Colleges and training centres teach mapping, navigation and formation driving with groups of robots on a classroom floor. They need a small mecanum-wheel lidar robot that moves in any direction, carries its own computer and takes students' equipment on top. Dealers sell it and keep spares, so users must be able to change a wheel or a drive with hand keys. It is a middle-priced product.

The floors are dry and indoors, with cable covers and door strips. Every wheel must keep driving there, or the position estimate drifts. The lidar needs a free view all round over the robot's own equipment. A teacher must be able to cut the drives by hand, without software.

The maker has an assembly room and a small machine shop. Regional firms supply mouldings, castings, circuit boards, springs, sheet metal, printed parts, rubber and finishing.

| Item | Target or limit |
|---|---|
| Volume | 2,000 a year |
| Length × width × height | 290 × 260 × 240 mm at most |
| Mass | 3.5 kg at most |
| Payload | 6 kg, centred between the wheels |
| Speed, level floor, full load, charged battery | 1 m/s at least |
| Ramp, full load, continuous | 1 in 20 |
| Uneven floor | all wheels bear with one on a 15 mm block |
| Ground clearance | 20 mm at least |
| Drop onto its wheels, unladen | 100 mm, no lasting bend |
| Supply | 11.1 V lithium-ion pack, shippable under UN 38.3 |
| Running time | 1 h at 35 W |
| Computer | Raspberry Pi 4: 85 × 56 mm, M2.5 on 58 × 49 mm |
| Lidar | 76 mm across, 50 mm high, M3 on a 40 mm square, scan plane 42 mm above its foot |
| Accessories | camera with 1/4-20 screw; 22 mm panel switch |

**Design reasoning**

**1. What floor and load ask of each wheel**

I budget 3.2 kg for the robot. With 6 kg on top it weighs 9.2 × 9.81 = 90 N, or 23 N a wheel. I assume rolling drag of 5% of the weight, 4.5 N. A 1 in 20 ramp adds another 4.5 N. On 75 mm wheels that is 9.0 × 0.0375 / 4 = 0.084 N m each, continuously. 1 m/s is 255 rpm.

**2. Keeping four mecanum wheels on the floor**

A mecanum robot steers by the balance of four wheel forces, so a wheel in the air sends it off course.

- A rigid chassis lifts a wheel on the 15 mm block.
- Four sprung wheels would follow the floor, but need four arms and springs, and the lidar would sink and tilt with the load.
- A front axle that rocks on one lengthwise hinge needs no spring. I choose this.

With a 192 mm track the block asks for 4.5°. A 6 mm pin in a 10 mm hole, 17 mm from the hinge, stops the axle at 6.7° each way, which is 22 mm across the track.

The price is a triangular support. With the common centre of chassis and load midway between the axles, it may lie only 96 × 81 / 162 = 48 mm off the centre line before the chassis leans onto its stop.

**3. Two decks, with the lidar ahead of the boards**

On a single deck, battery, boards and lidar in a row take 70 + 56 + 76 = 202 mm of the 290 mm allowed. The payload would be pushed to the ends, where it takes weight off the far wheels. So the battery goes on a lower deck and the rest above.

The control board stands over the computer on the same four holes, and its modules end 199 mm above the floor. A lidar on top of them would reach 249 mm, over the limit. Ahead of them on 8 mm standoffs it ends at 214 mm and scans at 206 mm, 7 mm above the modules.

The decks stand 80 mm apart on four pillars. That leaves 58 mm above the battery for hands and slack leads.

All deck pieces are 2 mm 5052-H32 sheet. Half the payload on a 35 mm strip beside the boards, over the 140 mm between pillars, gives 30 × 140 / 4 / 23 = 46 MPa, against a yield of 193 MPa. The lower deck and the rocking carrier share the upper deck's outline, parted by a 2 mm gap.

**4. The hinge behind the front motors**

The front motors end about 7 mm from the centre line, so the hinge can't lie between them. It sits behind, and the axle overhangs it. With 45 N on the axle, 49 mm ahead of the front bearing, and bearings 16.5 mm apart, the rear one takes 45 × 49 / 16.5 = 134 N and the front one 179 N. Flanged 8 × 19 × 6 mm ball bearings carry several times that.

The front bearing is pressed in and locates the axle. The rear one slides, with its flange 0.5 mm off the housing. The nut therefore clamps inner rings, spacer and collars without loading the balls.

Housing and cheek are 120 mm wide, to stiffen both sheets beside the gap. I estimate 170 MPa in the carrier for the 100 mm drop, at about 220 N a wheel.

**5. The wheel drives**

A bought 37 mm gear motor, 30:1, gives 0.10 N m rated and 335 rpm free on 11.1 V, or 1.3 m/s. At 255 rpm it still gives 0.41 × (1 − 255/335) = 0.098 N m; level driving needs 0.042. A 50:1 gearbox would stop at 0.8 m/s. A 20:1 one would be rated at 0.067 N m, too little for the ramp. The bridges limit each motor to 1.83 A, about 0.25 N m.

The wheel overhangs the gearbox's bronze bush. At the boss the 6 mm shaft sees (23 × 20 + 7 × 37.5) / 21 = 34 MPa, with 7 N of side force from the rollers. An outboard bearing would relieve the bush, but adds width and four more supports.

The output shaft lies 7 mm below the motor's axis, which lifts the motor. The lowest fixed point is the motor bracket, at 24.5 mm.

The drop puts 220 × 25 / 22 = 250 MPa into a motor bracket. Plain DC01 sheet may yield at 140 MPa, so the brackets are of HC340LA, which holds 340 MPa and is still soft enough for clinch nuts.

**6. The wheels**

Holding rollers in the middle would split each into two, 72 instead of 36. I hold nine 34 mm rollers a wheel by their ends, in tabs bent from two 1.2 mm side plates. A flank radius of 68 mm gives the wheel a round outline.

Each roller is natural rubber on a brass tube, greased, on a 2 mm steel pin. The tube carries the bending, and the drop sets its size. At 4 mm outside it would see 220 × 34.8 / 4 / 5.7 = 336 MPa and could bend. At 5.5 mm it sees 220 × 34.8 / 4 / 15.9 = 120 MPa, and half-hard brass holds 170 MPa. A dowel clocks each plate, so that the tabs face each other.

**7. Battery, boards and leads**

- Six 18650 cells give 11.1 × 5.2 = 58 Wh. With 80% used, that is 1.3 h at 35 W. I buy the pack complete, with protection board and fuse.
- The stop switch, its lever past the right edge of the control board, cuts the motor supply without the controller. The computer runs on.
- A load on the right can cover that small lever. So a latching stop button is wired in series with it, on a bent plate at the tail. It faces back below the upper deck and stands out 12 mm behind it, clear of any load on top. A push cuts the drives, and a second push lets the button out.
- One six-wire ribbon serves each motor and encoder. The front pair has slack over the hinge.
- The lidar's lead drops to a serial adapter under the upper deck, then goes by USB to the computer.

**Making**

- Decks, carrier and button plate: laser cut, the plate also bent, then powder coated. No tooling, and the many accessory holes can change.
- Motor brackets (8,000 a year) and wheel plates (8,000 of each hand): stamped in progressive dies.
- Pivot housing and cheek: milled 6061-T6, bores reamed.
- Wheel centres, spacer and collars: turned 6061-T6. Hubs and pillars: turned from brass hexagon.
- Rollers: rubber moulded onto their cores. Pins: cold headed, with hollow tails.
- Boards: FR4, etched and reflowed. Battery pad: die-cut foam.
- Bought: gear motors, lidar, computer, battery, display, Bluetooth module, stop button, bearings, leads, standoffs and fasteners.

**Assembly**

1. Build the wheels: dowels, plates, rollers, then pins, rolled over at the tail.
2. Build the drives: clinch nuts, motor, encoder plug, hub.
3. Press the front bearing into the housing. Fit cheek and front drives to the carrier.
4. Fit the upper deck with adapter, computer, control board and lidar.
5. Press the clinch nuts into the button plate and snap in the stop button. Screw pillars, button plate, housing and rear drives to the lower deck.
6. Push the shoulder screw through. Add spacer, rear bearing, collar, washer and nut from behind, and check that the axle swings.
7. Strap in the battery, fit the upper deck, plug in the leads.
8. Fit the wheels so that the top rollers form an X.

For service, a wheel comes off with one M4 screw. A drive comes off with four M3 screws and its plug.

**Check**

- Size: met, 267 × 230 × 214 mm.
- Mass: 3.2 kg budgeted; to be weighed.
- Payload: met for strength when centred. A load on one side can lean the chassis onto its stop, one on the nose takes most of the weight off the rear wheels, and one taller than 50 mm blocks the scan.
- Speed and ramp: enough torque by calculation; to be tested, since the drag is assumed.
- Uneven floor: met, 22 mm. Driving onto covers and strips isn't shown: sideways, the tabs of the wheel plates clear the floor by only 1.9 mm. The buyer has to give the shape of their edges, and the push needed must be worked out.
- Ground clearance: met, 24.5 mm.
- Drop: to be tested, and at risk. The estimate, which counts lengthwise bending alone, leaves the carrier only 12% to yield. By the same estimate the motor brackets have 26% left and the roller cores 29%. Its 220 N supposes about 8 mm of give, which has no sum behind it yet. Before release, bending across the carrier and lower deck must be calculated, and both stiffened if it nears yield. The front hinge bearing would take 440 × 65.5 / 16.5 = 1,750 N, about twice its static rating, so it must be larger.
- Running time: 1.3 h by calculation; to be tested.
- UN 38.3: to be shown by the pack maker's test summary.
- Lidar view: met, 7 mm clear of the robot's own equipment. A camera taller than 50 mm would block it ahead; its height is to be asked of the buyer.
- Computer and lidar: met. Switch: missed, as 22 mm panel switches need a 22.3 mm hole and this one is 22 mm. Camera: in doubt, as its 6.5 mm slot in the nose leaves the screw 0.15 mm, which powder coat can fill. Both openings must be cut larger.
- Hand stop: met. The stop button at the tail cuts the motor supply without software, and a load on the upper deck can't cover it.
- Hand-key service: met.
- Volume: the processes suit it, but the hours for 72,000 roller pins and 8,000 wheel centres a year are still to be summed. Price: not costed; parts, tooling and labour must be added up before release.
- Weak spots: wear of the gearbox bushes under the overhung wheels, and dust in the open rollers. Both need a running test.

design.py (build123d, millimetres) builds the pieces and their assembly, and ends with product, the parts list, where each made piece names the folder of its shop programs. Its other words: bodies: what moves as one, the first standing still; joins: how the copies of a body hold; joints: a tree, each at 0 in the pose drawn; holds_by: the pair that keeps a setting, or hand, or load; lifted: off the floor for this move; stops: copies that meet at the end of a range; couples: gears, screws, belts and cables; rolls: how it runs on the floor; cables: drawn only; order: each copy with the way it comes from, and how far; show: about six seconds of the product at work; along: threaded on before the wire is fixed; in_place: wound, tied or threaded where it sits; carries: the load of its use; yearly: how many are made in a year; spec: the ratings, loads, sizes and flows of such a product; drives: what moves each axis; tools: tool points with their payload; unit: two parts of one bought reducer or screw. Part 1 of 2:

FILE: design.py
"""Small mecanum-wheel lidar robot: x to its right, y forward, z up."""
from math import asin, cos, degrees, radians, sin, sqrt, tan

from build123d import *


UP = (Align.CENTER, Align.CENTER, Align.MIN)
DOWN = (Align.CENTER, Align.CENTER, Align.MAX)
SIDES = (-1, 1)
CLEAR = {2.5: 2.9, 3: 3.4, 4: 4.5}  # clearance holes
PITCH = {2.5: 0.45, 3: 0.5, 4: 0.7, 6: 1}
LEAD = 0.5  # lead-in chamfers
SCREWS = {"Pillar": (3, 8), "Lidar": (3, 8), "Block": (4, 10), "Bracket": (3, 6), "Plate": (3, 6), "Motor": (3, 5), "Wheel": (4, 12), "Board": (2.5, 6)}


def both(*points):
    """Each point, left and right of the centre line."""
    return [(side * x, y) for x, y in points for side in SIDES]


# ---- Running gear
WHEEL_R = 37.5
TRACK = 192
WHEELBASE = 162
CORNERS = {"rear left": (-1, -1), "rear right": (1, -1), "front left": (-1, 1), "front right": (1, 1)}

# ---- Decks
DECK_T = 2
LOWER_TOP = 74
LOWER_Z = LOWER_TOP - DECK_T
PILLAR_L, PILLAR_AF, PILLAR_THREAD = 80, 5.5, 8
UPPER_Z = LOWER_TOP + PILLAR_L
UPPER_TOP = UPPER_Z + DECK_T
# right half of the outline, from the tail's notch to the nose: x, y, corner radius
DECK_HALF = [(0, -117, 30), (59, -125, 3), (77, -116, 2), (76, -62, 150), (90, 16, 60), (91, 44, 2), (75, 56, 14), (75, 104, 2), (46, 130, 3)]
SEAM_Y, SEAM_GAP, SEAM_R = 37, 2, 1
PILLARS = both((84, 29), (68, -111))
SWITCH_HOLE = (-71, 5, 22)  # x, y, diameter: for a 22 mm panel switch
# spare holes for accessories, by diameter
UPPER_HOLES = {
    3: both((56, 113), (32, 100), (8, 112), (67, 54), (67, 64), (67, 74), (34, 63), (41, 50), (33, 47), (35, 10), (12, -113))
    + [(x, y) for x in (-8, 2, 12) for y in (78, 124)] + [(-19, -98), (35, -116)],
    4: both((49, -114)),
    4.5: both((33, 111)) + [(-72, -20)],
    5: both((54, 104), (10, -91), (15, -103)),
    6: both((63, -94)),
}
LOWER_HOLES = both((12, -113), (49, -114), (24, -100))
CARRIER_HOLES = both((8, 117), (24, 115), (27, 94), (51, 94), (51, 68)) + [(0, 117)]
CAMERA_SLOT = (0, 106, 26, 6.5)  # x, y, length, width: for a 1/4-20 camera screw
RIBBON_SLOT = (30, -91, 24, 7)
LINED_SLOT = (24, 12)  # over each pair of encoders, and for the T plug
POWER_SLOT = (-36, -19)
LIDAR_LEAD_HOLE = (0, 8, 14)
GROMMET_WALL, GROMMET_LIP = 1.5, 1.5

# ---- Gear motor, 37 mm, 30:1
MOTOR_X = 70  # the gearbox's face
RATIO = 30
GEARBOX_D, GEARBOX_L, GEARBOX_FRONT, GEARBOX_WALL = 37, 22, 5, 1
CAN_D, CAN_L, CAN_WALL = 33, 31, 4  # the wall holds the magnets
SHAFT_OFF, SHAFT_D, SHAFT_FLAT, SHAFT_L, FLAT_L = 7, 6, 5.5, 21, 12
BOSS_D, BOSS_H = 12, 6
MOTOR_PCD, MOTOR_THREAD = 31, 4
MOTOR_HOLES = [(MOTOR_PCD / 2 * cos(radians(a)), MOTOR_PCD / 2 * sin(radians(a)) - SHAFT_OFF) for a in (30, 150, 210, 330, 90, 270)]
MOTOR_SCREWS = MOTOR_HOLES[:4]
ROTOR_SHAFT_D = 2
RUN = 0.06  # play of running fits
ENCODER_Z, ENCODER_T, ENCODER_TAB = -GEARBOX_L - CAN_L - 2, 1.6, 18

# ---- Motor bracket
BRACKET_T, BRACKET_R, BRACKET_W, BRACKET_FOOT, BRACKET_CORNER = 2, 2, 40, 40, 3
BRACKET_H = LOWER_Z - WHEEL_R
BRACKET_HOLES = both((13.5, 9), (13.5, 33))  # across, and back from the gearbox's face
BRACKET_BORE = BOSS_D + 0.3
CLINCH_HOLE = 4.2

# ---- Mecanum wheel
ROLLERS, ROLLER_ANGLE = 9, 45
ROLLER_D, ROLLER_L, ROLLER_EDGE = 14, 34, 0.5
ROLLER_ORBIT = WHEEL_R - ROLLER_D / 2
ROLLER_ARC = WHEEL_R + ROLLER_ORBIT  # gives the wheel a round outline
CORE_D, CORE_BORE, CORE_L, CORE_LEAD = 5.5, 2.2, 34.8, 0.3
PIN_D, PIN_HOLE = 2, 2.1
PIN_HEAD, PIN_ROLL = (3.6, 0.8), (3, 0.35)  # diameter, height
PIN_TAIL, PIN_BORE, PIN_BORE_L, PIN_POINT = 1.2, 1.4, 1.6, (1.7, 0.4)  # the end of a 2 mm semi-tubular rivet, with a lead-in
ROLLER_FLOAT = 0.8
TAB_SPAN = CORE_L + ROLLER_FLOAT  # between a roller's two tabs
PLATE_T, PLATE_R, PLATE_GAP, PLATE_BORE = 1.2, 34, 32, 18
TAB_IN, TAB_END, TAB_CORNER, TAB_BEND_R = 26, 2.5, 2.5, 1.2  # the tabs stay 1.9 inside the tread
RELIEF_W, RELIEF_L = 1.5, 1.5
PIN_GRIP = TAB_SPAN + 2 * PLATE_T
SLANT = radians(ROLLER_ANGLE)
TAB_SETBACK = TAB_BEND_R * tan(SLANT / 2)
TAB_ROOT = TAB_SPAN / 2 / sin(SLANT) - PLATE_GAP / 2 - TAB_SETBACK  # where the bend begins
TAB_OUT = sqrt(PLATE_R**2 - TAB_ROOT**2)
TAB_HOLE = PLATE_GAP / 2 / sin(SLANT) - TAB_SPAN / 2 - TAB_SETBACK  # from the bend's end
WHEEL_W = PLATE_GAP + 2 * PLATE_T
CENTRE_D, SPIGOT_D, CENTRE_PCD, CENTRE_THREAD = 32, PLATE_BORE - 0.1, 25, 6.5
CENTRE_HOLES = [(CENTRE_PCD / 2 * cos(radians(a)), CENTRE_PCD / 2 * sin(radians(a))) for a in (90, 210, 330)]
DOWEL_D, DOWEL_L, DOWEL_ORBIT, DOWEL_LEAD = 3, 6, 13, 0.3  # clocks a plate to its centre, opposite the first screw
DOWEL_SEAT, DOWEL_HOLE, DOWEL_DEPTH = DOWEL_D - 0.03, DOWEL_D + 0.1, DOWEL_L - PLATE_T  # the press stops on the spigot
HUB_AF, HUB_L, HUB_HEX_L, HUB_PILOT_D = 12, 22, 17, 11.8  # 12 mm wheel hexagon
SET_SCREW_Z, SET_SCREW_L = 6, 4
MOUTH_D, MOUTH_L = 14, 6.5  # clears the set screw
SOCKET_AF, SOCKET_D, SOCKET_L, SOCKET_HEX_L = HUB_AF + 0.1, 12.2, 20, 16
CENTRE_WEB, CENTRE_RECESS_D = 6, 10
WHEEL_Z = TRACK / 2 - MOTOR_X  # along the shaft, from the gearbox's face
HUB_Z = WHEEL_Z - WHEEL_W / 2 + SOCKET_L - HUB_L
HUB_BORE_L = SHAFT_L - HUB_Z  # the hub stops on the shaft's end

# ---- Rocking pivot
BLOCK_L = 120  # both blocks reach out to the motor brackets, and stiffen their decks
HOUSING = (BLOCK_L, 25, 19)  # across, high, along the pivot
CHEEK = (BLOCK_L, 20, 12)
PIVOT_DROP = 12.5  # below the decks
PIVOT_Z = LOWER_Z - PIVOT_DROP
PIVOT_D, PIVOT_L, PIVOT_THREAD_L, PIVOT_NECK = 8, 40, 11, 2.6  # ISO 7379
BEARING_D, BEARING_W, BEARING_RACE, FLANGE_D, FLANGE_T = 19, 6, 11.5, 22, 1.5  # F698ZZ
BEARING_SEAT = BEARING_D - 0.02  # N7: the front bearing locates the axle
FLOATING_SEAT, BEARING_FLOAT = BEARING_D + 0.03, 0.5  # F7: the rear bearing slides, and its flange stands off the housing
COLLAR_D, COLLAR_BORE, COLLAR_L = 11, 8.1, 3.5
COLLAR_LEAD = 0.3
SPACER_L = HOUSING[2] - 2 * (BEARING_W - FLANGE_T) + BEARING_FLOAT
SPACER_BELT_D, SPACER_NOSE = 18.5, 2  # the belt keeps it on the axis while the screw is out
CHEEK_Y = SEAM_Y + 1.5  # its rear face
HOUSING_Y = CHEEK_Y - COLLAR_L - FLANGE_T - HOUSING[2]
REAR_BEARING_Y = HOUSING_Y - BEARING_FLOAT - FLANGE_T
BLOCK_SCREW_X, BLOCK_THREAD = (26, 54), 10
HOUSING_SCREWS = both(*[(x, along) for x in BLOCK_SCREW_X for along in (5, HOUSING[2] - 5)])
CHEEK_SCREWS = both(*[(x, CHEEK[2] / 2) for x in BLOCK_SCREW_X])
STOP_X, STOP_PIN_D, STOP_PIN_L, STOP_HOLE_D = 17, 6, 24, 10
STOP_PIN_SEAT = STOP_PIN_D - 0.03
ROCK = round(2 * degrees(asin((STOP_HOLE_D - STOP_PIN_D) / 4 / STOP_X)), 1)

# ---- Battery: six 18650 cells side by side
BATTERY = (112, 70, 20)
BATTERY_X, BATTERY_Y, BATTERY_R = 0, -23, 5
PAD, PAD_R = (104, 62, 2), 4
STRAP_W, STRAP_T, STRAP_PITCH, STRAP_SLOT = 12, 1.2, 84, (17, 3.5)
STRAP_X = [BATTERY_X + side * STRAP_PITCH / 2 for side in SIDES]
LONG_STRAP_Y = BATTERY_Y - 7  # round the pack's ends, between its leads
BATTERY_Z = LOWER_TOP + PAD[2]
CHARGE_D, CHARGE_L, CHARGE_AT, CHARGE_WIRE = 11, 28, (-53, -94), 3.5
TIE_W, TIE_T, TIE_Z = 2.5, 1, 83
TIED_AT = (PILLARS[2][0], PILLARS[2][1] + (PILLAR_AF + CHARGE_WIRE) / 2, TIE_Z)

# ---- Stop button, at the tail below the upper deck
BUTTON_PLATE = (36, 20, 40)  # across, along, high
BUTTON_Y, BUTTON_H = -121, 26  # the plate's rear face; the button's height over the lower deck
BUTTON_D, BUTTON_L, BUTTON_OUT = 16, 26, 16  # barrel, and its reach ahead of and behind that face
BUTTON_SCREWS = LOWER_HOLES[:2]

# ---- Boards
BOARD, BOARD_R, BOARD_T, BOARD_Y = (85, 56), 3, 1.6, -49
BOARD_HOLE_D = 2.7
BOARD_HOLES = [(x, y) for x in (-19, 39) for y in (-24.5, 24.5)]  # Raspberry Pi pattern, 58 x 49
SHORT_STANDOFF, LONG_STANDOFF, STUD_L = 6, 20, 6
COMPUTER_Z = UPPER_TOP + SHORT_STANDOFF
CONTROL_Z = COMPUTER_Z + BOARD_T + LONG_STANDOFF
CONTROL_TOP = CONTROL_Z + BOARD_T
PORT_X, PORT_Y, PORT_Z = -45, (19, 1), (4, 12.5)  # the computer's USB mouths
POWER_PORT = (31.3, 29, 1.6)  # its USB-C mouth
USB_A, USB_C, USB_MICRO = (12, 4.5, 11), (8.3, 2.4, 6.5), (6.9, 1.8, 4.5)  # plug shells: wide, high, long
# places on the control board
MOTOR_SOCKET_X = {"rear left": -31, "rear right": 27.7, "front left": -7.7, "front right": 10}
DISPLAY_AT, RADIO_AT = (17.5, 25.5), (-24, -17)  # their pin rows
TERMINAL_AT, TERMINAL, TERMINAL_PITCH, TERMINAL_WIRE_Z = (-38, -3), (7.6, 10, 10), 5, 3.5
CAN_TERMINAL_AT = (-36, 23.5)  # its mouths face forward, clear of the T plug
TRIMMER_AT, MAIN_SWITCH_AT, STOP_SWITCH_AT = (36.5, 16), (-7, 24), (39.8, -15.5)
STOP_SWITCH, STOP_LEVER, STOP_TRAVEL = (4.5, 8.6, 4.4), (4, 2, 1.5), 2
EXPANSION_AT, EXPANSION_ROWS = (39, -4.4), 4
DATA_SOCKET_Y, SUPPLY_SOCKET_Y = -13, 5
HEADER_PITCH, HEADER_PINS, HEADER_PIN, HEADER_H, HEADER_BODY = 2.54, 6, 0.64, 8.5, 2.5
XH = {"pitch": 2.5, "ends": 4.9, "high": 6.1, "deep": 7, "arms": 11.5}  # JST XH
PH = {"pitch": 2, "ends": 3.9, "high": 4.8, "deep": 6, "arms": 7.6}  # JST PH
XH_OVERHANG = 2  # past the board's edge
SOCKET_WALL, PLUG_OUT, PLUG_TIGHT = 0.8, 2, 0.04
RIBBON_T, RIBBON_END_Z = 1.4, UPPER_Z - 2
T_PLUG, T_PLUG_R, T_BLADE, POWER_WIRE = (13, 8, 7), 1.5, 1.3, 2.4
T_PLUG_AT = (-49, 13)  # its mating face
EAR, EAR_R = (T_PLUG[0], 12), 1.5  # the board's ear that the male T plug is tied down on
EAR_AT = (T_PLUG_AT[0], T_PLUG_AT[1] - T_PLUG[1] / 2)
TIE_HOLE_D, TIE_HOLE_AT = 3.2, (EAR_AT[0] + (EAR[0] + TIE_T) / 2, EAR_AT[1])
ADAPTER, ADAPTER_R, ADAPTER_Y = (28, 26), 2, 36
ADAPTER_HOLES = [(10, 9), (-10, -9)]
ADAPTER_STANDOFF = 10
ADAPTER_Z = UPPER_Z - ADAPTER_STANDOFF
ADAPTER_USB_Y = 0

# ---- Lidar
LIDAR_Y, LIDAR_D, LIDAR_BASE_H, LIDAR_COVER_H, LIDAR_WALL = 33, 76, 22, 28, 1.5
LIDAR_FOOT_D, LIDAR_FOOT_H = 64, 8
LIDAR_STANDOFF = 8
LIDAR_HOLES = both((20, 20), (20, -20))
LIDAR_Z = UPPER_TOP + LIDAR_STANDOFF
LIDAR_SPINDLE_D, LIDAR_THREAD = 10, 7


def tapped(d, depth):
    """A blind tapped hole from z = 0 down, with the tap drill's run-out."""
    with BuildPart(mode=Mode.PRIVATE) as hole:
        Cylinder(d / 2, depth, align=DOWN)
        Cylinder((d - PITCH[d]) / 2, depth + 4 * PITCH[d], align=DOWN)
    return hole.part


def bracket_screws(end):
    """Where the two motor brackets of one axle are screwed to their plate."""
    return both(*[(MOTOR_X - back, end * WHEELBASE / 2 + across) for across, back in BRACKET_HOLES])


# ================================================================ decks
def deck_outline(keep=0):
    """The outline that the decks share; keep -1 or 1 gives what lies behind or ahead of the seam."""
    corners = DECK_HALF + [(-x, y, r) for x, y, r in DECK_HALF[:0:-1]]
    with BuildSketch(mode=Mode.PRIVATE) as outline:
        Polygon(*[(x, y) for x, y, _ in corners], align=None)
        for x, y, r in corners:
            fillet(outline.vertices().sort_by_distance((x, y, 0))[0], r)
        if keep:
            split(bisect_by=Plane((0, SEAM_Y + keep * SEAM_GAP / 2, 0), z_dir=(0, keep, 0)))
            fillet(outline.vertices().group_by(Axis.Y)[0 if keep > 0 else -1], SEAM_R)
    return outline.sketch


def make_upper_deck():
    outline = deck_outline()
    with BuildPart() as deck:
        with BuildSketch():
            add(outline)
            fixings = [(CLEAR[3], PILLARS + [(x, LIDAR_Y + y) for x, y in LIDAR_HOLES]),
                       (CLEAR[2.5], [(x, BOARD_Y + y) for x, y in BOARD_HOLES] + [(-x, ADAPTER_Y + y) for x, y in ADAPTER_HOLES])]
            for d, places in [*UPPER_HOLES.items(), *fixings]:
                with Locations(*places):
                    Circle(d / 2, mode=Mode.SUBTRACT)
            for x, y, d in (SWITCH_HOLE, LIDAR_LEAD_HOLE):
                with Locations((x, y)):
                    Circle(d / 2, mode=Mode.SUBTRACT)
            with Locations(CAMERA_SLOT[:2]):
                SlotOverall(*CAMERA_SLOT[2:], rotation=90, mode=Mode.SUBTRACT)
            with Locations(*both(RIBBON_SLOT[:2])):
                SlotOverall(*RIBBON_SLOT[2:], mode=Mode.SUBTRACT)
            with Locations(POWER_SLOT):
                SlotOverall(*LINED_SLOT, mode=Mode.SUBTRACT)
        extrude(amount=DECK_T)
    return deck.part


def make_lower_deck():
    outline = deck_outline(-1)
    with BuildPart() as deck:
        with BuildSketch():
            add(outline)
            with Locations(*PILLARS, *bracket_screws(-1), *LOWER_HOLES):
                Circle(CLEAR[3] / 2, mode=Mode.SUBTRACT)
            with Locations(*[(x, HOUSING_Y + y) for x, y in HOUSING_SCREWS]):
                Circle(CLEAR[4] / 2, mode=Mode.SUBTRACT)
            with Locations((0, -WHEELBASE / 2)):
                SlotOverall(*LINED_SLOT, mode=Mode.SUBTRACT)
            with Locations(*[(x, BATTERY_Y + side * (BATTERY[1] + STRAP_SLOT[1]) / 2) for x in STRAP_X for side in SIDES]):
                SlotOverall(*STRAP_SLOT, mode=Mode.SUBTRACT)
            with Locations(*[(BATTERY_X + side * (BATTERY[0] + STRAP_SLOT[1]) / 2, LONG_STRAP_Y) for side in SIDES]):
                SlotOverall(*STRAP_SLOT, rotation=90, mode=Mode.SUBTRACT)
        extrude(amount=DECK_T)
    return deck.part


def make_rocking_carrier():
    outline = deck_outline(1)
    with BuildPart() as carrier:
        with BuildSketch():
            add(outline)
            with Locations(*bracket_screws(1), *CARRIER_HOLES):
                Circle(CLEAR[3] / 2, mode=Mode.SUBTRACT)
            with Locations(*[(x, CHEEK_Y + y) for x, y in CHEEK_SCREWS]):
                Circle(CLEAR[4] / 2, mode=Mode.SUBTRACT)
            with Locations((0, WHEELBASE / 2)):
                SlotOverall(*LINED_SLOT, mode=Mode.SUBTRACT)
        extrude(amount=DECK_T)
    return carrier.part


def grommet(length, width):
    """Lines a deck's slot or hole, from that deck's underside."""
    with BuildPart() as liner:
        for grow, z, high, mode in ((GROMMET_LIP, -GROMMET_WALL, GROMMET_WALL, Mode.ADD), (0, 0, DECK_T, Mode.ADD), (GROMMET_LIP, DECK_T, GROMMET_WALL, Mode.ADD),
                                    (-GROMMET_WALL, -GROMMET_WALL, DECK_T + 2 * GROMMET_WALL, Mode.SUBTRACT)):
            with BuildSketch(Plane.XY.offset(z)):
                if length > width:
                    SlotOverall(length + 2 * grow, width + 2 * grow)
                else:
                    Circle(width / 2 + grow)
            extrude(amount=high, mode=mode)
        rims = liner.edges().group_by(Axis.Z)
        fillet(rims[0] + rims[-1], 1)
    return liner.part


def make_pillar():
    hole = tapped(3, PILLAR_THREAD)
    with BuildPart() as pillar:
        with BuildSketch():
            RegularPolygon(PILLAR_AF / 2, 6, major_radius=False)
        extrude(amount=PILLAR_L)
        with Locations(Pos(0, 0, PILLAR_L), Rot(180, 0, 0)):
            add(hole, mode=Mode.SUBTRACT)
    return pillar.part


# ================================================================ rocking pivot
def pivot_block(size, screws, bore, stop_hole, rear_seat=None):
    """A length of flat bar: the pivot is z, and the face at +y lies under the deck."""
    hole = tapped(4, BLOCK_THREAD)
    with BuildPart() as block:
        with Locations((0, PIVOT_DROP, 0)):
            Box(*size, align=(Align.CENTER, Align.MAX, Align.MIN))
        Cylinder(bore / 2, size[2], align=UP, mode=Mode.SUBTRACT)
        if rear_seat:
            Cylinder(rear_seat / 2, BEARING_W, align=UP, mode=Mode.SUBTRACT)
        with Locations((STOP_X, 0)):
            Cylinder(stop_hole / 2, size[2], align=UP, mode=Mode.SUBTRACT)
        rims = block.edges().filter_by(GeomType.CIRCLE).group_by(Axis.Z)
        chamfer(rims[0] + rims[-1], LEAD)
        with Locations(*[Pos(x, PIVOT_DROP, z) * Rot(-90, 0, 0) for x, z in screws]):
            add(hole, mode=Mode.SUBTRACT)
    return block.part


def make_pivot_housing():
    return pivot_block(HOUSING, HOUSING_SCREWS, BEARING_SEAT, STOP_HOLE_D, FLOATING_SEAT)


def make_pivot_cheek():
    return pivot_block(CHEEK, CHEEK_SCREWS, PIVOT_D, STOP_PIN_SEAT)


def ring(outside, bore, length):
    with BuildPart() as body:
        Cylinder(outside / 2, length, align=UP)
        Cylinder(bore / 2, length, align=UP, mode=Mode.SUBTRACT)
    return body.part


def pivot_sleeve(length, belt=None):
    with BuildPart() as sleeve:
        Cylinder(COLLAR_D / 2, length, align=UP)
        if belt:
            with Locations((0, 0, SPACER_NOSE)):
                Cylinder(belt / 2, length - 2 * SPACER_NOSE, align=UP)
        Cylinder(COLLAR_BORE / 2, length, align=UP, mode=Mode.SUBTRACT)
        chamfer(sleeve.edges().filter_by(GeomType.CIRCLE).group_by(SortBy.RADIUS)[0], COLLAR_LEAD)
    return sleeve.part


def make_pivot_spacer():
    return pivot_sleeve(SPACER_L, SPACER_BELT_D)


def make_pivot_collar():
    return pivot_sleeve(COLLAR_L)


def make_bearing_inner_ring():
    return ring(BEARING_RACE, PIVOT_D, BEARING_W)


def make_bearing_outer_ring():
    with BuildPart() as outer:
        Cylinder(BEARING_D / 2, BEARING_W, align=UP)
        chamfer(outer.edges().group_by(Axis.Z)[-1], 0.3)
        Cylinder(FLANGE_D / 2, FLANGE_T, align=UP)
        Cylinder((BEARING_RACE + RUN) / 2, BEARING_W, align=UP, mode=Mode.SUBTRACT)
        with Locations((0, 0, 0), (0, 0, BEARING_W)):
            Cylinder(BEARING_D / 2 - 1.3, 0.6, mode=Mode.SUBTRACT)  # the shields lie back
    return outer.part


def make_pivot_screw():
    head_d, head_h = 13, 5.5
    with BuildPart() as screw:
        Cylinder(PIVOT_D / 2, PIVOT_L, align=UP)
        with Locations((0, 0, PIVOT_L)):
            Cylinder(head_d / 2, head_h, align=UP)
        chamfer(screw.edges().group_by(Axis.Z)[-1] + screw.edges().group_by(Axis.Z)[0], 0.4)
        with BuildSketch(Plane.XY.offset(PIVOT_L + head_h)):
            RegularPolygon(2, 6, major_radius=False)
        extrude(amount=-3.3, mode=Mode.SUBTRACT)
        Cylinder(2.3, PIVOT_NECK, align=DOWN)
        with Locations((0, 0, -PIVOT_NECK)):
            Cylinder(3, PIVOT_THREAD_L - PIVOT_NECK, align=DOWN)
        chamfer(screw.edges().group_by(Axis.Z)[0], 0.6)
    return screw.part


def make_pivot_nut():
    with BuildPart() as nut:
        with BuildSketch():
            RegularPolygon(5, 6, major_radius=False)
        extrude(amount=5.2)
        Cylinder(4.7, 7, align=UP)
        fillet(nut.edges().group_by(Axis.Z)[-1], 0.7)
        Cylinder(3, 7, align=UP, mode=Mode.SUBTRACT)
    return nut.part


# ================================================================ wheel drive: the shaft is z, and -y is up
def make_motor_bracket():
    with BuildPart() as bracket:
        with BuildSketch(Plane.YZ) as section:
            Polygon((-SHAFT_OFF, 0), (-SHAFT_OFF, BRACKET_T), (-BRACKET_H, BRACKET_T), (-BRACKET_H, -BRACKET_FOOT),
                    (BRACKET_T - BRACKET_H, -BRACKET_FOOT), (BRACKET_T - BRACKET_H, 0), align=None)
            fillet(section.vertices().sort_by_distance((BRACKET_T - BRACKET_H, 0, 0))[0], BRACKET_R)
            fillet(section.vertices().sort_by_distance((-BRACKET_H, BRACKET_T, 0))[0], BRACKET_R + BRACKET_T)
        extrude(amount=BRACKET_W / 2, both=True)
        fillet(bracket.edges().filter_by(Axis.Y).group_by(Axis.Z)[0], BRACKET_CORNER)
        with Locations((0, -SHAFT_OFF)):
            Cylinder(BRACKET_W / 2, BRACKET_T, align=UP)
        with BuildSketch():
            Circle(BRACKET_BORE / 2)
            with Locations(*MOTOR_SCREWS):
                Circle(CLEAR[3] / 2)
        extrude(amount=BRACKET_T, mode=Mode.SUBTRACT)
        with BuildSketch(Plane.XZ.offset(BRACKET_H)):
            with Locations(*[(across, -back) for across, back in BRACKET_HOLES]):
                Circle(CLINCH_HOLE / 2)
        extrude(amount=-BRACKET_T, mode=Mode.SUBTRACT)
    return bracket.part


def make_gearbox():
    with BuildPart() as case:
        with Locations((0, -SHAFT_OFF)):
            Cylinder(GEARBOX_D / 2, GEARBOX_L, align=DOWN)
        Cylinder(BOSS_D / 2, BOSS_H, align=UP)
        chamfer(case.edges().group_by(Axis.Z)[-1] + case.edges().group_by(Axis.Z)[0], LEAD)
        with Locations((0, -SHAFT_OFF, -GEARBOX_FRONT)):
            Cylinder(GEARBOX_D / 2 - GEARBOX_WALL, GEARBOX_L - GEARBOX_FRONT - GEARBOX_WALL, align=DOWN, mode=Mode.SUBTRACT)
            Cylinder(ROTOR_SHAFT_D, GEARBOX_L, align=DOWN, mode=Mode.SUBTRACT)
        Cylinder((SHAFT_D + RUN) / 2, 2 * BOSS_H, mode=Mode.SUBTRACT)
        with Locations(*MOTOR_HOLES):
            Cylinder(1.5, MOTOR_THREAD, align=DOWN, mode=Mode.SUBTRACT)
    return case.part


def make_output_shaft():
    tail = GEARBOX_L - GEARBOX_WALL - 0.1
    with BuildPart() as shaft:
        with Locations((0, 0, -tail)):
            Cylinder(SHAFT_D / 2, tail + SHAFT_L, align=UP)
        chamfer(shaft.edges().group_by(Axis.Z)[-1], 0.4)
        with Locations((0, 0, -GEARBOX_FRONT - 0.1)):
            Cylinder(9.5, 4, align=DOWN)  # the last gear
        with Locations((0, SHAFT_FLAT, SHAFT_L)):
            Box(SHAFT_D, SHAFT_D, FLAT_L, align=DOWN, mode=Mode.SUBTRACT)
    return shaft.part


def make_motor_can():
    with BuildPart() as can:
        with Locations((0, -SHAFT_OFF, -GEARBOX_L)):
            Cylinder(CAN_D / 2, CAN_L, align=DOWN)
            fillet(can.edges().group_by(Axis.Z)[0], 1.5)
            Cylinder(5, -ENCODER_Z - GEARBOX_L, align=DOWN)  # rear bearing
            Cylinder((ROTOR_SHAFT_D + RUN) / 2, 2 * CAN_L, align=DOWN, mode=Mode.SUBTRACT)
            with Locations((0, 0, -CAN_L / 2)):
                Cylinder(CAN_D / 2 - CAN_WALL, CAN_L - 4, mode=Mode.SUBTRACT)
    return can.part


def make_motor_rotor():
    magnet_z = ENCODER_Z - ENCODER_T - 1
    with BuildPart() as rotor:
        with Locations((0, -SHAFT_OFF, 2 - GEARBOX_L)):
            Cylinder(3.5, GEARBOX_L - GEARBOX_FRONT - 6.5, align=UP)  # pinion and the stages up to the last gear
            Cylinder(ROTOR_SHAFT_D / 2, 2 - GEARBOX_L - magnet_z, align=DOWN)
        with Locations((0, -SHAFT_OFF, -GEARBOX_L - CAN_L / 2)):
            Cylinder(CAN_D / 2 - CAN_WALL - 0.5, CAN_L - 14)  # armature
            Cylinder(3.5, CAN_L - 4.2)  # commutator and thrust collar
        with Locations((0, -SHAFT_OFF, magnet_z)):
            Cylinder(7, 4, align=DOWN)  # encoder magnet
    return rotor.part


def make_encoder_board():
    with BuildPart() as board:
        with Locations((0, -SHAFT_OFF, ENCODER_Z)):
            Cylinder(CAN_D / 2, ENCODER_T, align=DOWN)
            Box(ENCODER_TAB, CAN_D / 2, ENCODER_T, align=(Align.CENTER, Align.MAX, Align.MAX))
            Cylinder(ROTOR_SHAFT_D, ENCODER_T, align=DOWN, mode=Mode.SUBTRACT)
            with PolarLocations(8.5, 2, 45, 180):
                Box(1.5, 4, ENCODER_T + 5, align=DOWN)  # Hall sensors
    return board.part


def make_hub():
    with BuildPart() as hub:
        with BuildSketch():
            RegularPolygon(HUB_AF / 2, 6, major_radius=False)
        extrude(amount=HUB_HEX_L)
        Cylinder(HUB_PILOT_D / 2, HUB_L, align=UP)
        Cylinder(SHAFT_D / 2, HUB_BORE_L, align=UP, mode=Mode.SUBTRACT)
        rims = hub.edges().filter_by(GeomType.CIRCLE).group_by(Axis.Z)
        chamfer(rims[0] + rims[-1], LEAD)
        Cylinder(2, HUB_L, align=UP, mode=Mode.SUBTRACT)  # M4
        with Locations(Pos(0, 0, SET_SCREW_Z) * Rot(-90, 0, 0)):
            Cylinder(1.5, HUB_AF, align=UP, mode=Mode.SUBTRACT)  # M3, onto the shaft's flat
    return hub.part


# ================================================================ mecanum wheel
DOWEL_MOUTHS = [Pos(0, -DOWEL_ORBIT, PLATE_T) * Rot(180, 0, 0), Pos(0, -DOWEL_ORBIT, WHEEL_W - PLATE_T)]


def make_wheel_centre():
    hole = tapped(3, CENTRE_THREAD)
    with BuildPart() as centre:
        Cylinder(SPIGOT_D / 2, WHEEL_W, align=UP)
        chamfer(centre.edges().filter_by(GeomType.CIRCLE), 0.3)
        with Locations((0, 0, PLATE_T)):
            Cylinder(CENTRE_D / 2, PLATE_GAP, align=UP)
        Cylinder(SOCKET_D / 2, SOCKET_L, align=UP, mode=Mode.SUBTRACT)
        Cylinder(MOUTH_D / 2, MOUTH_L, align=UP, mode=Mode.SUBTRACT)
        Cone(MOUTH_D / 2 + LEAD, MOUTH_D / 2, LEAD, align=UP, mode=Mode.SUBTRACT)
        with BuildSketch():
            RegularPolygon(SOCKET_AF / 2, 6, major_radius=False)
        extrude(amount=SOCKET_HEX_L, mode=Mode.SUBTRACT)
        with Locations((0, 0, WHEEL_W)):
            CounterBoreHole(CLEAR[4] / 2, CENTRE_RECESS_D / 2, WHEEL_W - SOCKET_L - CENTRE_WEB)
        with Locations(*CENTRE_HOLES):
            with Locations(Pos(0, 0, WHEEL_W - PLATE_T), Pos(0, 0, PLATE_T) * Rot(180, 0, 0)):
                add(hole, mode=Mode.SUBTRACT)
        with Locations(*DOWEL_MOUTHS):
            Cylinder(DOWEL_SEAT / 2, DOWEL_L, align=DOWN, mode=Mode.SUBTRACT)
            Cone(DOWEL_SEAT / 2, DOWEL_SEAT / 2 + DOWEL_LEAD, DOWEL_LEAD, align=DOWN, mode=Mode.SUBTRACT)
    return centre.part


def plate_face():
    """The flat middle of a left-hand wheel plate, up to the roots of its tabs."""
    with BuildSketch(mode=Mode.PRIVATE) as face:
        Circle(PLATE_R)
        with PolarLocations(0, ROLLERS):
            with Locations((TAB_IN - RELIEF_W, TAB_ROOT)):
                Rectangle(PLATE_R, PLATE_R, align=Align.MIN, mode=Mode.SUBTRACT)
            with Locations((TAB_IN - RELIEF_W / 2, TAB_ROOT)):
                SlotOverall(2 * RELIEF_L, RELIEF_W, rotation=90, mode=Mode.SUBTRACT)
        Circle(PLATE_BORE / 2, mode=Mode.SUBTRACT)
        with PolarLocations(CENTRE_PCD / 2, len(CENTRE_HOLES)):
            Circle(CLEAR[3] / 2, mode=Mode.SUBTRACT)
        with Locations((-DOWEL_ORBIT, 0)):
            Circle(DOWEL_HOLE / 2, mode=Mode.SUBTRACT)
    return face.sketch


def tab_face():
    """A tab, from the end of its bend."""
    with BuildSketch(mode=Mode.PRIVATE) as face:
        with Locations((TAB_IN, 0)):
            Rectangle(TAB_OUT - TAB_IN, TAB_HOLE + TAB_END, align=Align.MIN)
        fillet(face.vertices().group_by(Axis.Y)[-1], TAB_CORNER)
        with Locations((ROLLER_ORBIT, TAB_HOLE)):
            Circle(PIN_HOLE / 2, mode=Mode.SUBTRACT)
    return face.sketch


def make_left_wheel_plate():
    middle, end = plate_face(), tab_face()
    bend = Axis((0, TAB_ROOT, PLATE_T + TAB_BEND_R), (1, 0, 0))
    with BuildPart() as tab:
        with BuildSketch(Plane.XZ.offset(-TAB_ROOT)):
            with Locations((TAB_IN, 0)):
                Rectangle(TAB_OUT - TAB_IN, PLATE_T, align=Align.MIN)
        revolve(axis=bend, revolution_arc=ROLLER_ANGLE)
        extrude((Pos(0, TAB_ROOT) * end).rotate(bend, ROLLER_ANGLE), amount=PLATE_T)
    with BuildPart() as plate:
        extrude(middle, amount=PLATE_T)
        with PolarLocations(0, ROLLERS):
            add(tab.part)
    return plate.part


def make_right_wheel_plate():
    left = make_left_wheel_plate()
    with BuildPart() as plate:
        add(left)
        mirror(about=Plane.XZ, mode=Mode.REPLACE)
    return plate.part


def make_roller():
    end, end_r = ROLLER_L / 2, ROLLER_D / 2 - ROLLER_ARC + sqrt(ROLLER_ARC**2 - ROLLER_L**2 / 4)
    with BuildPart() as roller:
        with BuildSketch(Plane.XZ) as section:
            with BuildLine():
                ThreePointArc((end_r, -end), (ROLLER_D / 2, 0), (end_r, end))
                Polyline((end_r, end), (CORE_D / 2, end), (CORE_D / 2, -end), (end_r, -end))
            make_face()
            fillet(section.vertices().group_by(Axis.X)[-1], ROLLER_EDGE)
        revolve(axis=Axis.Z)
    return roller.part


def make_roller_core():
    with BuildPart() as core:
        Cylinder(CORE_D / 2, CORE_L)
        Hole(CORE_BORE / 2)
        chamfer(core.edges().filter_by(GeomType.CIRCLE).group_by(SortBy.RADIUS)[0], CORE_LEAD)  # leads the pin in, and keeps grease
    return core.part


def make_roller_pin(riveted=True):
    """With its hollow tail rolled over, or the blank. The roll takes under 0.65 kN; the shank bears 1.1 kN and so keeps the tabs' span."""
    with BuildPart() as pin:
        Cylinder(PIN_D / 2, PIN_GRIP)
        with Locations((0, 0, PIN_GRIP / 2)):
            Cylinder(PIN_HEAD[0] / 2, PIN_HEAD[1], align=UP)
        fillet(pin.edges().group_by(Axis.Z)[-1], PIN_HEAD[1] / 2)
        with Locations((0, 0, -PIN_GRIP / 2)):
            if riveted:
                Cylinder(PIN_ROLL[0] / 2, PIN_ROLL[1], align=DOWN)
            else:
                Cylinder(PIN_D / 2, PIN_TAIL - PIN_POINT[1], align=DOWN)
                with Locations((0, 0, -PIN_TAIL)):
                    Cone(PIN_POINT[0] / 2, PIN_D / 2, PIN_POINT[1], align=UP)
            with Locations((0, 0, PIN_BORE_L - PIN_TAIL)):
                Cylinder(PIN_BORE / 2, PIN_BORE_L, align=DOWN, mode=Mode.SUBTRACT)
        if riveted:
            fillet(pin.edges().group_by(Axis.Z)[0], 0.25)
    return pin.part


# ================================================================ lidar
def make_lidar_base():
    with BuildPart() as base:
        with Locations((0, 0, LIDAR_FOOT_H)):
            Cylinder(LIDAR_D / 2, LIDAR_BASE_H - LIDAR_FOOT_H, align=UP)
        fillet(base.edges().group_by(Axis.Z)[0], 2)
        chamfer(base.edges().group_by(Axis.Z)[-1], 0.4)
        Cylinder(LIDAR_FOOT_D / 2, LIDAR_FOOT_H, align=UP)
        fillet(base.edges().group_by(Axis.Z)[0], 0.5)
        with Locations((0, 0, LIDAR_FOOT_H + LIDAR_WALL)):
            Cylinder(LIDAR_D / 2 - LIDAR_WALL, LIDAR_BASE_H, align=UP, mode=Mode.SUBTRACT)
        Cylinder(15, LIDAR_BASE_H, align=UP)  # stator and power coil round the bearings
        with Locations((0, 0, LIDAR_THREAD)):
            Cylinder((LIDAR_SPINDLE_D + RUN) / 2, LIDAR_BASE_H, align=UP, mode=Mode.SUBTRACT)
            Cylinder(LIDAR_SPINDLE_D / 2 + 2, 3, align=DOWN, mode=Mode.SUBTRACT)
        with Locations(*LIDAR_HOLES):
            Cylinder(1.5, LIDAR_THREAD, align=UP, mode=Mode.SUBTRACT)
    return base.part


def make_lidar_cover():
    with BuildPart() as cover:
        Cylinder(LIDAR_D / 2, LIDAR_COVER_H, align=UP)
        fillet(cover.edges().group_by(Axis.Z)[-1], 2.5)
        chamfer(cover.edges().group_by(Axis.Z)[0], 0.4)
        Cylinder(LIDAR_D / 2 - LIDAR_WALL, LIDAR_COVER_H - LIDAR_WALL, align=UP, mode=Mode.SUBTRACT)
        with Locations((0, 0, LIDAR_COVER_H)):
            Cone(1.5, 3.5, 0.6, align=DOWN, mode=Mode.SUBTRACT)  # dimple round the gate
    return cover.part


def make_lidar_head():
    """Spindle, motor bell and optics, from the top of the base."""
    with BuildPart() as head:
        with Locations((0, 0, 0.1)):
            Cylinder(33, 2, align=UP)
            Cylinder(18, 10, align=DOWN)
            Cylinder(15.5, 10, align=DOWN, mode=Mode.SUBTRACT)
            Cylinder(LIDAR_SPINDLE_D / 2, LIDAR_BASE_H - LIDAR_THREAD + 1, align=DOWN)
            Box(36, 26, LIDAR_COVER_H - 3, align=UP)
        with Locations((0, 0, LIDAR_THREAD - LIDAR_BASE_H - 0.1)):
            Cylinder(LIDAR_SPINDLE_D / 2 + 1.5, 2, align=DOWN)
        with Locations(*[Pos(side * 8, 0, LIDAR_COVER_H - 8) * Rot(-90, 0, 0) for side in SIDES]):
            Cylinder(4.5, 28, align=UP)  # laser and receiver
    return head.part


# ================================================================ boards and what stands on them
def bare_board(size, radius, holes, ear=False):
    with BuildPart() as board:
        with BuildSketch() as outline:
            RectangleRounded(*size, radius)
            if ear:
                with Locations(EAR_AT):
                    Rectangle(*EAR)
                fillet(outline.vertices().sort_by_distance((*EAR_AT, 0))[:4], EAR_R)
                with Locations(TIE_HOLE_AT):
                    Circle(TIE_HOLE_D / 2, mode=Mode.SUBTRACT)
            with Locations(*holes):
                Circle(BOARD_HOLE_D / 2, mode=Mode.SUBTRACT)
        extrude(amount=BOARD_T)
    return board.part


def make_control_board():
    return bare_board(BOARD, BOARD_R, BOARD_HOLES, ear=True)


def make_lidar_adapter():
    return bare_board(ADAPTER, ADAPTER_R, ADAPTER_HOLES)


def make_computer():
    return bare_board(BOARD, BOARD_R, BOARD_HOLES)


# A socket's mouth lies on y = 0 and faces -y; a plug has the origin of its socket.
INTO = (Align.CENTER, Align.MIN, Align.CENTER)
OUT_OF = (Align.CENTER, Align.MAX, Align.CENTER)
USB_MOUTHS = [Pos(PORT_X, y, z) * Rot(0, 0, -90) for y in PORT_Y for z in PORT_Z]
POWER_MOUTH = Pos(*POWER_PORT) * Rot(0, 0, 180)


def make_computer_ports():
    with BuildPart() as ports:
        with Locations(*[(PORT_X, y) for y in PORT_Y]):
            Box(17.5, 14, 16, align=(Align.MIN, Align.CENTER, Align.MIN))
        with Locations(*USB_MOUTHS):
            Box(USB_A[0], USB_A[2], USB_A[1], align=INTO, mode=Mode.SUBTRACT)
        with Locations(Pos(PORT_X, -17.75, 6.75) * Rot(0, 0, -90)):  # RJ45
            Box(16, 21, 13.5, align=INTO)
            Box(11.8, 14, 8.5, align=INTO, mode=Mode.SUBTRACT)
        with Locations(POWER_MOUTH):
            Box(9, 7.4, 2 * POWER_PORT[2], align=INTO)
            Box(USB_C[0], USB_C[2], USB_C[1], align=INTO, mode=Mode.SUBTRACT)
            with Locations((14.8, 0), (28.3, 0)):  # micro HDMI
                Box(7, 7.4, 2 * POWER_PORT[2], align=INTO)
                Box(6, 5.5, 2.3, align=INTO, mode=Mode.SUBTRACT)
    return ports.part


def make_computer_chips():
    with BuildPart() as chips:
        with Locations((13, -4)):  # processor under its heat sink
            Box(15, 15, 9, align=UP)
            with Locations((0, 0, 4)), GridLocations(2.8, 0, 5, 1):
                Box(1.6, 15, 5, align=UP, mode=Mode.SUBTRACT)
        with Locations((-3, -4)):
            Box(10, 15, 1, align=UP)
        with Locations((-17, 4), (-16, -10)):
            Box(7, 7, 1, align=UP)
        with Locations((10, -24.5)):  # 40-way header
            Box(20 * HEADER_PITCH, 2 * HEADER_PITCH, HEADER_BODY, align=UP)
            with GridLocations(HEADER_PITCH, HEADER_PITCH, 20, 2):
                Box(HEADER_PIN, HEADER_PIN, HEADER_H, align=UP)
    return chips.part


def jst_width(series, ways):
    return (ways - 1) * series["pitch"] + series["ends"]


def jst_plug(series, ways, tight=PLUG_TIGHT):
    wide, high = jst_width(series, ways) - 2 * SOCKET_WALL, series["high"] - 2 * SOCKET_WALL
    with BuildPart() as plug:
        Box(wide + tight, series["deep"] - 1.5, high + tight, align=INTO)
        Box(wide + 1, PLUG_OUT, high + 1, align=OUT_OF)
        with Locations(*[(side * (wide / 2 - 1.2), 0, high / 2) for side in SIDES]):
            Box(0.8, 3.5, 2 * SOCKET_WALL, align=INTO)  # keys
    return plug.part


def jst_socket(series, ways):
    plug = jst_plug(series, ways, tight=0)
    with BuildPart() as socket:
        Box(jst_width(series, ways), series["deep"], series["high"], align=INTO)
        with Locations((0, 0, -series["high"] / 4)), GridLocations(jst_width(series, ways) - SOCKET_WALL, 0, 2, 1):
            Box(SOCKET_WALL, series["arms"], series["high"] / 2, align=INTO)
        add(plug, mode=Mode.SUBTRACT)
    return socket.part


def ribbon_x(corner):
    """Where a motor's ribbon passes the upper deck."""
    side, end = CORNERS[corner]
    return side * (RIBBON_SLOT[0] - end * (3 * RIBBON_T + 0.4))


def ribbon_plug(corner):
    """A motor lead's plug with its flat cable, as far as the underside of the upper deck."""
    shift, back = ribbon_x(corner) - MOTOR_SOCKET_X[corner], RIBBON_SLOT[1] - BOARD_Y + BOARD[1] / 2 + XH_OVERHANG
    drop = RIBBON_END_Z - CONTROL_TOP - XH["high"] / 2
    run = Edge.make_bezier((0, 0.5 - PLUG_OUT, 0), (0, back, 0), (0, back, drop / 4), (0, back, drop))
    housing = jst_plug(XH, 6)
    with BuildPart() as plug:
        for k in range(13):
            ease = (1 - cos(radians(15 * k))) / 2
            with BuildSketch(Plane(run @ (k / 12) + (shift * ease, 0, 0), (1, 0, 0), run % (k / 12))):
                SlotOverall(RIBBON_T + 5 * (XH["pitch"] + (RIBBON_T - XH["pitch"]) * ease), RIBBON_T)
        loft()
        add(housing)
    return plug.part


def make_usb_socket():
    with BuildPart() as socket:
        Box(USB_MICRO[0] + 0.8, USB_MICRO[2] + 0.5, USB_MICRO[1] + 0.8, align=INTO)
        Box(USB_MICRO[0], USB_MICRO[2], USB_MICRO[1], align=INTO, mode=Mode.SUBTRACT)
    return socket.part


def usb_plug(shell, grip):
    with BuildPart() as plug:
        Box(grip[0], grip[2], grip[1], align=OUT_OF)
        fillet(plug.edges().filter_by(Axis.Y), 0.4 * grip[1])
        chamfer(plug.edges().group_by(Axis.Y)[0], 1)
        Box(shell[0] + PLUG_TIGHT, shell[2], shell[1] + PLUG_TIGHT, align=INTO)
    return plug.part


def make_pin_socket():
    with BuildPart() as socket:
        Box(HEADER_PINS * HEADER_PITCH, HEADER_BODY, HEADER_H, align=UP)
        with Locations((0, 0, HEADER_H)), GridLocations(HEADER_PITCH, 0, HEADER_PINS, 1):
            Box(HEADER_PIN - PLUG_TIGHT, HEADER_PIN - PLUG_TIGHT, 6.5, align=DOWN, mode=Mode.SUBTRACT)
    return socket.part


def make_expansion_socket():
    with BuildPart() as socket:
        Box(2 * HEADER_BODY, EXPANSION_ROWS * HEADER_PITCH, HEADER_H, align=UP)
        with Locations((0, 0, HEADER_H)), GridLocations(HEADER_PITCH, HEADER_PITCH, 2, EXPANSION_ROWS):
            Box(1, 1, 6.5, align=DOWN, mode=Mode.SUBTRACT)
    return socket.part


def make_module_header():
    """The pin row under a plug-in module, from the top of its socket."""
    with BuildPart() as header:
        Box(HEADER_PINS * HEADER_PITCH, HEADER_BODY, HEADER_BODY, align=UP)
        with GridLocations(HEADER_PITCH, 0, HEADER_PINS, 1):
            Box(HEADER_PIN, HEADER_PIN, 6, align=DOWN)
    return header.part


def make_display_board():
    header = make_module_header()
    with BuildPart() as board:
        with BuildSketch(Plane.XY.offset(HEADER_BODY)):
            with Locations((0, -11.5)):
                RectangleRounded(27, 27, 1.5)
                with GridLocations(23, 23, 2, 2):
                    Circle(1, mode=Mode.SUBTRACT)
        extrude(amount=1.2)
        add(header)
    return board.part


def make_display_glass():
    with BuildPart() as glass:
        with Locations((0, -11, HEADER_BODY + 1.2)):
            Box(26.5, 19.5, 1.6, align=UP)
            with Locations((0, -11.5)):
                Box(12, 5, 0.4, align=UP)  # its flexible tail
    return glass.part


def make_bluetooth_module():
    header = make_module_header()
    with BuildPart() as module:
        with Locations((0, 17, HEADER_BODY)):
            Box(17, 38, 1.2, align=UP)
            fillet(module.edges().filter_by(Axis.Z), 1)
            with Locations((0, 5)):
                Box(13, 27, 2, align=UP)  # radio board with its printed aerial
            with Locations((0, -3), (0, 6)):
                Box(7, 6, 2.8, align=UP)
        add(header)
    return module.part


def make_terminal_block():
    with BuildPart() as block:
        Box(*TERMINAL, align=UP)
        chamfer(block.edges().filter_by(Axis.Y).group_by(Axis.Z)[-1], 1.2)
        with GridLocations(0, TERMINAL_PITCH, 1, 2):
            with Locations(Pos(1, 0, TERMINAL_WIRE_Z) * Rot(0, -90, 0)):
                Cylinder(POWER_WIRE / 2, TERMINAL[0], align=UP, mode=Mode.SUBTRACT)
            with Locations((0, 0, TERMINAL[2])):
                CounterBoreHole(1.25, 1.9, 2.5, TERMINAL[2] - TERMINAL_WIRE_Z)
    return block.part


def make_terminal_screw():
    """From its tip, which bears on the wire."""
    with BuildPart() as screw:
        Cylinder(1.25, 4.8, align=UP)
        with Locations((0, 0, 4.8)):
            Cylinder(1.8, 1.5, align=DOWN)
            Box(4, 0.6, 0.7, align=DOWN, mode=Mode.SUBTRACT)
    return screw.part


def t_blades(thick):
    """The two blades of a T plug, from its mating face."""
    with BuildPart() as blades:
        with Locations((-TERMINAL_PITCH / 2, 0)):
            Box(4, 6, thick, align=OUT_OF)
        with Locations((TERMINAL_PITCH / 2, 0)):
            Box(thick, 6, 4, align=OUT_OF)
    return blades.part


def t_body(align):
    with BuildPart() as body:
        Box(*T_PLUG, align=align)
        fillet(body.edges().filter_by(Axis.Y), T_PLUG_R)
        with Locations(body.part.center()), GridLocations(T_PLUG[0], 2, 2, 3):
            Box(1, 0.8, T_PLUG[2], mode=Mode.SUBTRACT)  # grip ribs
    return body.part


def make_power_pigtail():
    """The male T plug on two short stiff wires, which the terminal clamps."""
    body, blades = t_body(INTO), t_blades(T_BLADE)
    reach, rise = TERMINAL_AT[0] + 1 - T_PLUG_AT[0], T_PLUG_AT[1] - TERMINAL_AT[1]
    with BuildPart() as pigtail:
        add([body, blades])
        for side in SIDES:
            off = side * TERMINAL_PITCH / 2
            with BuildLine():
                FilletPolyline((off, T_PLUG[1], 0), (off, rise - off, 0), (reach, rise - off, 0), radius=7 - off)
            with BuildSketch(Plane((off, T_PLUG[1], 0), z_dir=(0, 1, 0))):
                Circle(POWER_WIRE / 2)
            sweep()
    return pigtail.part


def make_battery_plug():
    body, blades = t_body(OUT_OF), t_blades(T_BLADE - PLUG_TIGHT)
    with BuildPart() as plug:
        add(body)
        add(blades, mode=Mode.SUBTRACT)
    return plug.part


def make_plug_tie():
    """Round the male T plug and the board's ear, from the board's underside."""
    high = BOARD_T + T_PLUG[2]
    with BuildPart() as tie:
        for grow, mode in ((TIE_T, Mode.ADD), (0, Mode.SUBTRACT)):
            with BuildSketch(Plane.XZ) as loop:
                with Locations((0, high / 2)):
                    Rectangle(EAR[0] + 2 * grow, high + 2 * grow)
                fillet(loop.vertices().group_by(Axis.Y)[-1], T_PLUG_R + grow)
            extrude(amount=TIE_W / 2, both=True, mode=mode)
        with Locations((-EAR[0] / 2 - TIE_T, 0, BOARD_T)):
            Box(2.5, 4.5, 4.5, align=(Align.MAX, Align.CENTER, Align.CENTER))  # its head
    return tie.part


def make_trimmer():
    with BuildPart() as trimmer:
        Box(9.5, 9.5, 4.8, align=UP)
        Cylinder(3.5, 8, align=UP)
        with Locations((0, 0, 8)):
            Box(5, 0.8, 1, align=DOWN, mode=Mode.SUBTRACT)
    return trimmer.part


def make_main_switch():
    with BuildPart() as switch:
        Box(8.2, 5.2, 8.6, align=UP)
        fillet(switch.edges().filter_by(Axis.Z), 0.5)
    return switch.part


def make_main_switch_lever():
    with BuildPart() as lever:
        with Locations(Pos(0, 2.6, 5) * Rot(-90, 0, 0)):
            Cylinder(2.4, 3, align=UP)
            with Locations(Pos(0, 0, 1) * Rot(0, 12, 0)):
                Cone(0.9, 1.3, 7, align=UP)
    return lever.part


def make_stop_switch():
    with BuildPart() as switch:
        Box(*STOP_SWITCH, align=UP)
        with Locations((STOP_SWITCH[0] / 2, 0, STOP_SWITCH[2] / 2)):
            Box(2, STOP_LEVER[1] + STOP_TRAVEL, STOP_LEVER[2], mode=Mode.SUBTRACT)
    return switch.part


def make_stop_switch_lever():
    """It stands out past the board's edge; forward is run."""
    with BuildPart() as lever:
        with Locations((STOP_SWITCH[0] / 2 + STOP_LEVER[0], STOP_TRAVEL / 2, STOP_SWITCH[2] / 2)):
            Box(STOP_LEVER[0] + 1, *STOP_LEVER[1:], align=(Align.MAX, Align.CENTER, Align.CENTER))
    return lever.part


# ================================================================ battery
def make_battery():
    with BuildPart() as pack:
        Box(*BATTERY, align=UP)
        fillet(pack.edges(), BATTERY_R)
    return pack.part


def make_battery_pad():
    with BuildPart() as pad:
        with BuildSketch():
            RectangleRounded(*PAD[:2], PAD_R)
        extrude(amount=PAD[2])
    return pad.part


def battery_strap(span, over=0):
    """Round the battery and through the lower deck, from that deck's underside; over: the straps that it crosses."""
    high = DECK_T + PAD[2] + BATTERY[2]
    with BuildPart() as strap:
        for grow, mode in ((STRAP_T, Mode.ADD), (0, Mode.SUBTRACT)):
            with BuildSketch(Plane.YZ) as loop:
                with Locations((0, high / 2)):
                    Rectangle(span + 2 * grow, high + 2 * (over + grow))
                fillet(loop.vertices().group_by(Axis.Y)[-1], BATTERY_R + over + grow)
            extrude(amount=STRAP_W / 2, both=True, mode=mode)
    return strap.part


def make_charging_plug():
    with BuildPart() as plug:
        Cone(2.5, CHARGE_D / 2, 8, align=UP)
        with Locations((0, 0, CHARGE_L)):
            Cylinder(CHARGE_D / 2, CHARGE_L - 8, align=DOWN)
            Cylinder(2.85, 9, align=DOWN, mode=Mode.SUBTRACT)  # DC 5.5 x 2.1
            Cylinder(1, 9, align=DOWN)
    return plug.part

def make_cable_tie():
    """Its turn round the pillar and its turn round the charging lead."""
    with BuildPart() as tie:
        with BuildSketch():
            RegularPolygon(PILLAR_AF / 2 + TIE_T, 6, major_radius=False)
            with Locations((0, -PILLAR_AF / 2)):
                Rectangle(4.5, 3.5, align=(Align.CENTER, Align.MAX))  # its head
        extrude(amount=TIE_W / 2, both=True)
        with Locations(Pos(0, (PILLAR_AF + CHARGE_WIRE) / 2) * Rot(0, 90, 0)):
            Cylinder(CHARGE_WIRE / 2 + TIE_T, TIE_W)
            Cylinder(CHARGE_WIRE / 2 - 0.2, 2 * PILLAR_AF, mode=Mode.SUBTRACT)
        with BuildSketch():
            RegularPolygon(PILLAR_AF / 2, 6, major_radius=False)
        extrude(amount=PILLAR_AF, both=True, mode=Mode.SUBTRACT)
    return tie.part


# ================================================================ stop button
def make_button_plate():
    """It stands on the lower deck; y runs forward from its rear face."""
    wide, along, high = BUTTON_PLATE
    with BuildPart() as plate:
        with BuildSketch(Plane.YZ) as section:
            Polygon((0, 0), (along, 0), (along, BRACKET_T), (BRACKET_T, BRACKET_T), (BRACKET_T, high), (0, high), align=None)
            fillet(section.vertices().sort_by_distance((BRACKET_T, BRACKET_T, 0))[0], BRACKET_R)
            fillet(section.vertices().sort_by_distance((0, 0, 0))[0], BRACKET_R + BRACKET_T)
        extrude(amount=wide / 2, both=True)
        edges = plate.edges()
        fillet(edges.filter_by(Axis.Y).group_by(Axis.Z)[-1] + edges.filter_by(Axis.Z).group_by(Axis.Y)[-1], BRACKET_CORNER)
        with BuildSketch():
            with Locations(*[(x, y - BUTTON_Y) for x, y in BUTTON_SCREWS]):
                Circle(CLINCH_HOLE / 2)
        extrude(amount=BRACKET_T, mode=Mode.SUBTRACT)
        with BuildSketch(Plane.XZ):
            with Locations((0, BUTTON_H)):
                Circle(BUTTON_D / 2 + 0.1)
        extrude(amount=-BRACKET_T, mode=Mode.SUBTRACT)
    return plate.part


def make_stop_button():
    """From its plate's rear face, with the cap outward."""
    with BuildPart() as button:
        Cylinder(10, 2, align=UP)
        Cylinder(6, BUTTON_OUT - 4, align=UP)
        with Locations((0, 0, BUTTON_OUT)):
            Cylinder(12.5, 8, align=DOWN)
        fillet(button.edges().group_by(Axis.Z)[-1], 2)
        Cylinder(BUTTON_D / 2, BUTTON_L, align=DOWN)
        with Locations((0, 0, -BRACKET_T)):
            Box(BUTTON_D + 1.2, 5, 3, align=DOWN)  # spring tongues
    return button.part


# ================================================================ standard fasteners
def button_screw(use):
    """ISO 7380."""
    d, length = SCREWS[use]
    head, high, key = {2.5: (4.7, 1.5, 1.5), 3: (5.7, 1.65, 2), 4: (7.6, 2.2, 2.5)}[d]
    with BuildPart() as screw:
        with BuildSketch(Plane.XZ):
            with BuildLine():
                Polyline((0.22 * head, high), (0, high), (0, -length), (0.38 * d, -length), (d / 2, 0.12 * d - length), (d / 2, 0), (head / 2, 0), (head / 2, 0.15 * high))
                RadiusArc((0.22 * head, high), (head / 2, 0.15 * high), 0.6 * head)
            make_face()
        revolve(axis=Axis.Z)
        with BuildSketch(Plane.XY.offset(high)):
            RegularPolygon(key / 2, 6, major_radius=False)
        extrude(amount=-0.6 * high, mode=Mode.SUBTRACT)
    return screw.part


def make_set_screw():
    with BuildPart() as screw:
        Cylinder(1.5, SET_SCREW_L, align=DOWN)
        chamfer(screw.edges().group_by(Axis.Z)[0], 0.35)
        with BuildSketch():
            RegularPolygon(0.75, 6, major_radius=False)
        extrude(amount=-1.2, mode=Mode.SUBTRACT)
    return screw.part


def dowel_pin(d, length):
    """ISO 2338."""
    with BuildPart() as pin:
        Cylinder(d / 2, length, align=UP)
        chamfer(pin.edges().filter_by(GeomType.CIRCLE), d / 10)
    return pin.part


def make_clinch_nut():
    with BuildPart() as nut:
        Cylinder(3.15, 1.5, align=UP)
        Cylinder(CLINCH_HOLE / 2, 0.9, align=DOWN)
        Hole(1.5)
    return nut.part


def standoff(d, length, stud=False):
    """Tapped through, or tapped from below with a stud on top."""
    with BuildPart() as post:
        with BuildSketch():
            RegularPolygon((d + 2.5) / 2, 6, major_radius=False)
        extrude(amount=length)
        if stud:
            Cylinder(d / 2, length + STUD_L, align=UP)
        Cylinder(d / 2, length - 1 if stud else length, align=UP, mode=Mode.SUBTRACT)
    return post.part


# ================================================================ places
FLIP = Rot(180, 0, 0)
DRIVES = [Plane((side * MOTOR_X, end * WHEELBASE / 2, WHEEL_R), (0, -side, 0), (side, 0, 0)).location for side, end in CORNERS.values()]
WHEELS = [drive * Pos(0, 0, WHEEL_Z) * Rot(0, 0, 90) for drive in DRIVES]  # the first roller stands on the floor
HANDS = [-side * end for side, end in CORNERS.values()]  # 1 is right-handed; the top rollers form an X
CENTRES = [drive * Pos(0, 0, WHEEL_Z - WHEEL_W / 2) for drive in DRIVES]
PLATES = {hand: [wheel * turn * Pos(0, 0, -WHEEL_W / 2) for wheel, h in zip(WHEELS, HANDS) if h == hand for turn in (Pos(), FLIP)] for hand in SIDES}
ROLLER_AT = [wheel * Rot(0, 0, 360 / ROLLERS * k) * Pos(ROLLER_ORBIT, 0) * Rot(-hand * ROLLER_ANGLE, 0, 0) for wheel, hand in zip(WHEELS, HANDS) for k in range(ROLLERS)]
ENCODER_MOUTHS = [drive * Pos(0, -SHAFT_OFF - CAN_D / 2 + 1, ENCODER_Z - ENCODER_T - XH["high"] / 2) * Rot(0, 180, 0) for drive in DRIVES]


def on_pivot(y):
    """A place on the rocking axis, with z forward and y up."""
    return Plane((0, y, PIVOT_Z), (-1, 0, 0), (0, 1, 0)).location


BEARINGS = [on_pivot(REAR_BEARING_Y), on_pivot(CHEEK_Y - COLLAR_L) * FLIP]
REAR_COLLAR_Y = REAR_BEARING_Y - COLLAR_L
WASHER = (12, 6.4, 1.6)  # ISO 7089 M6
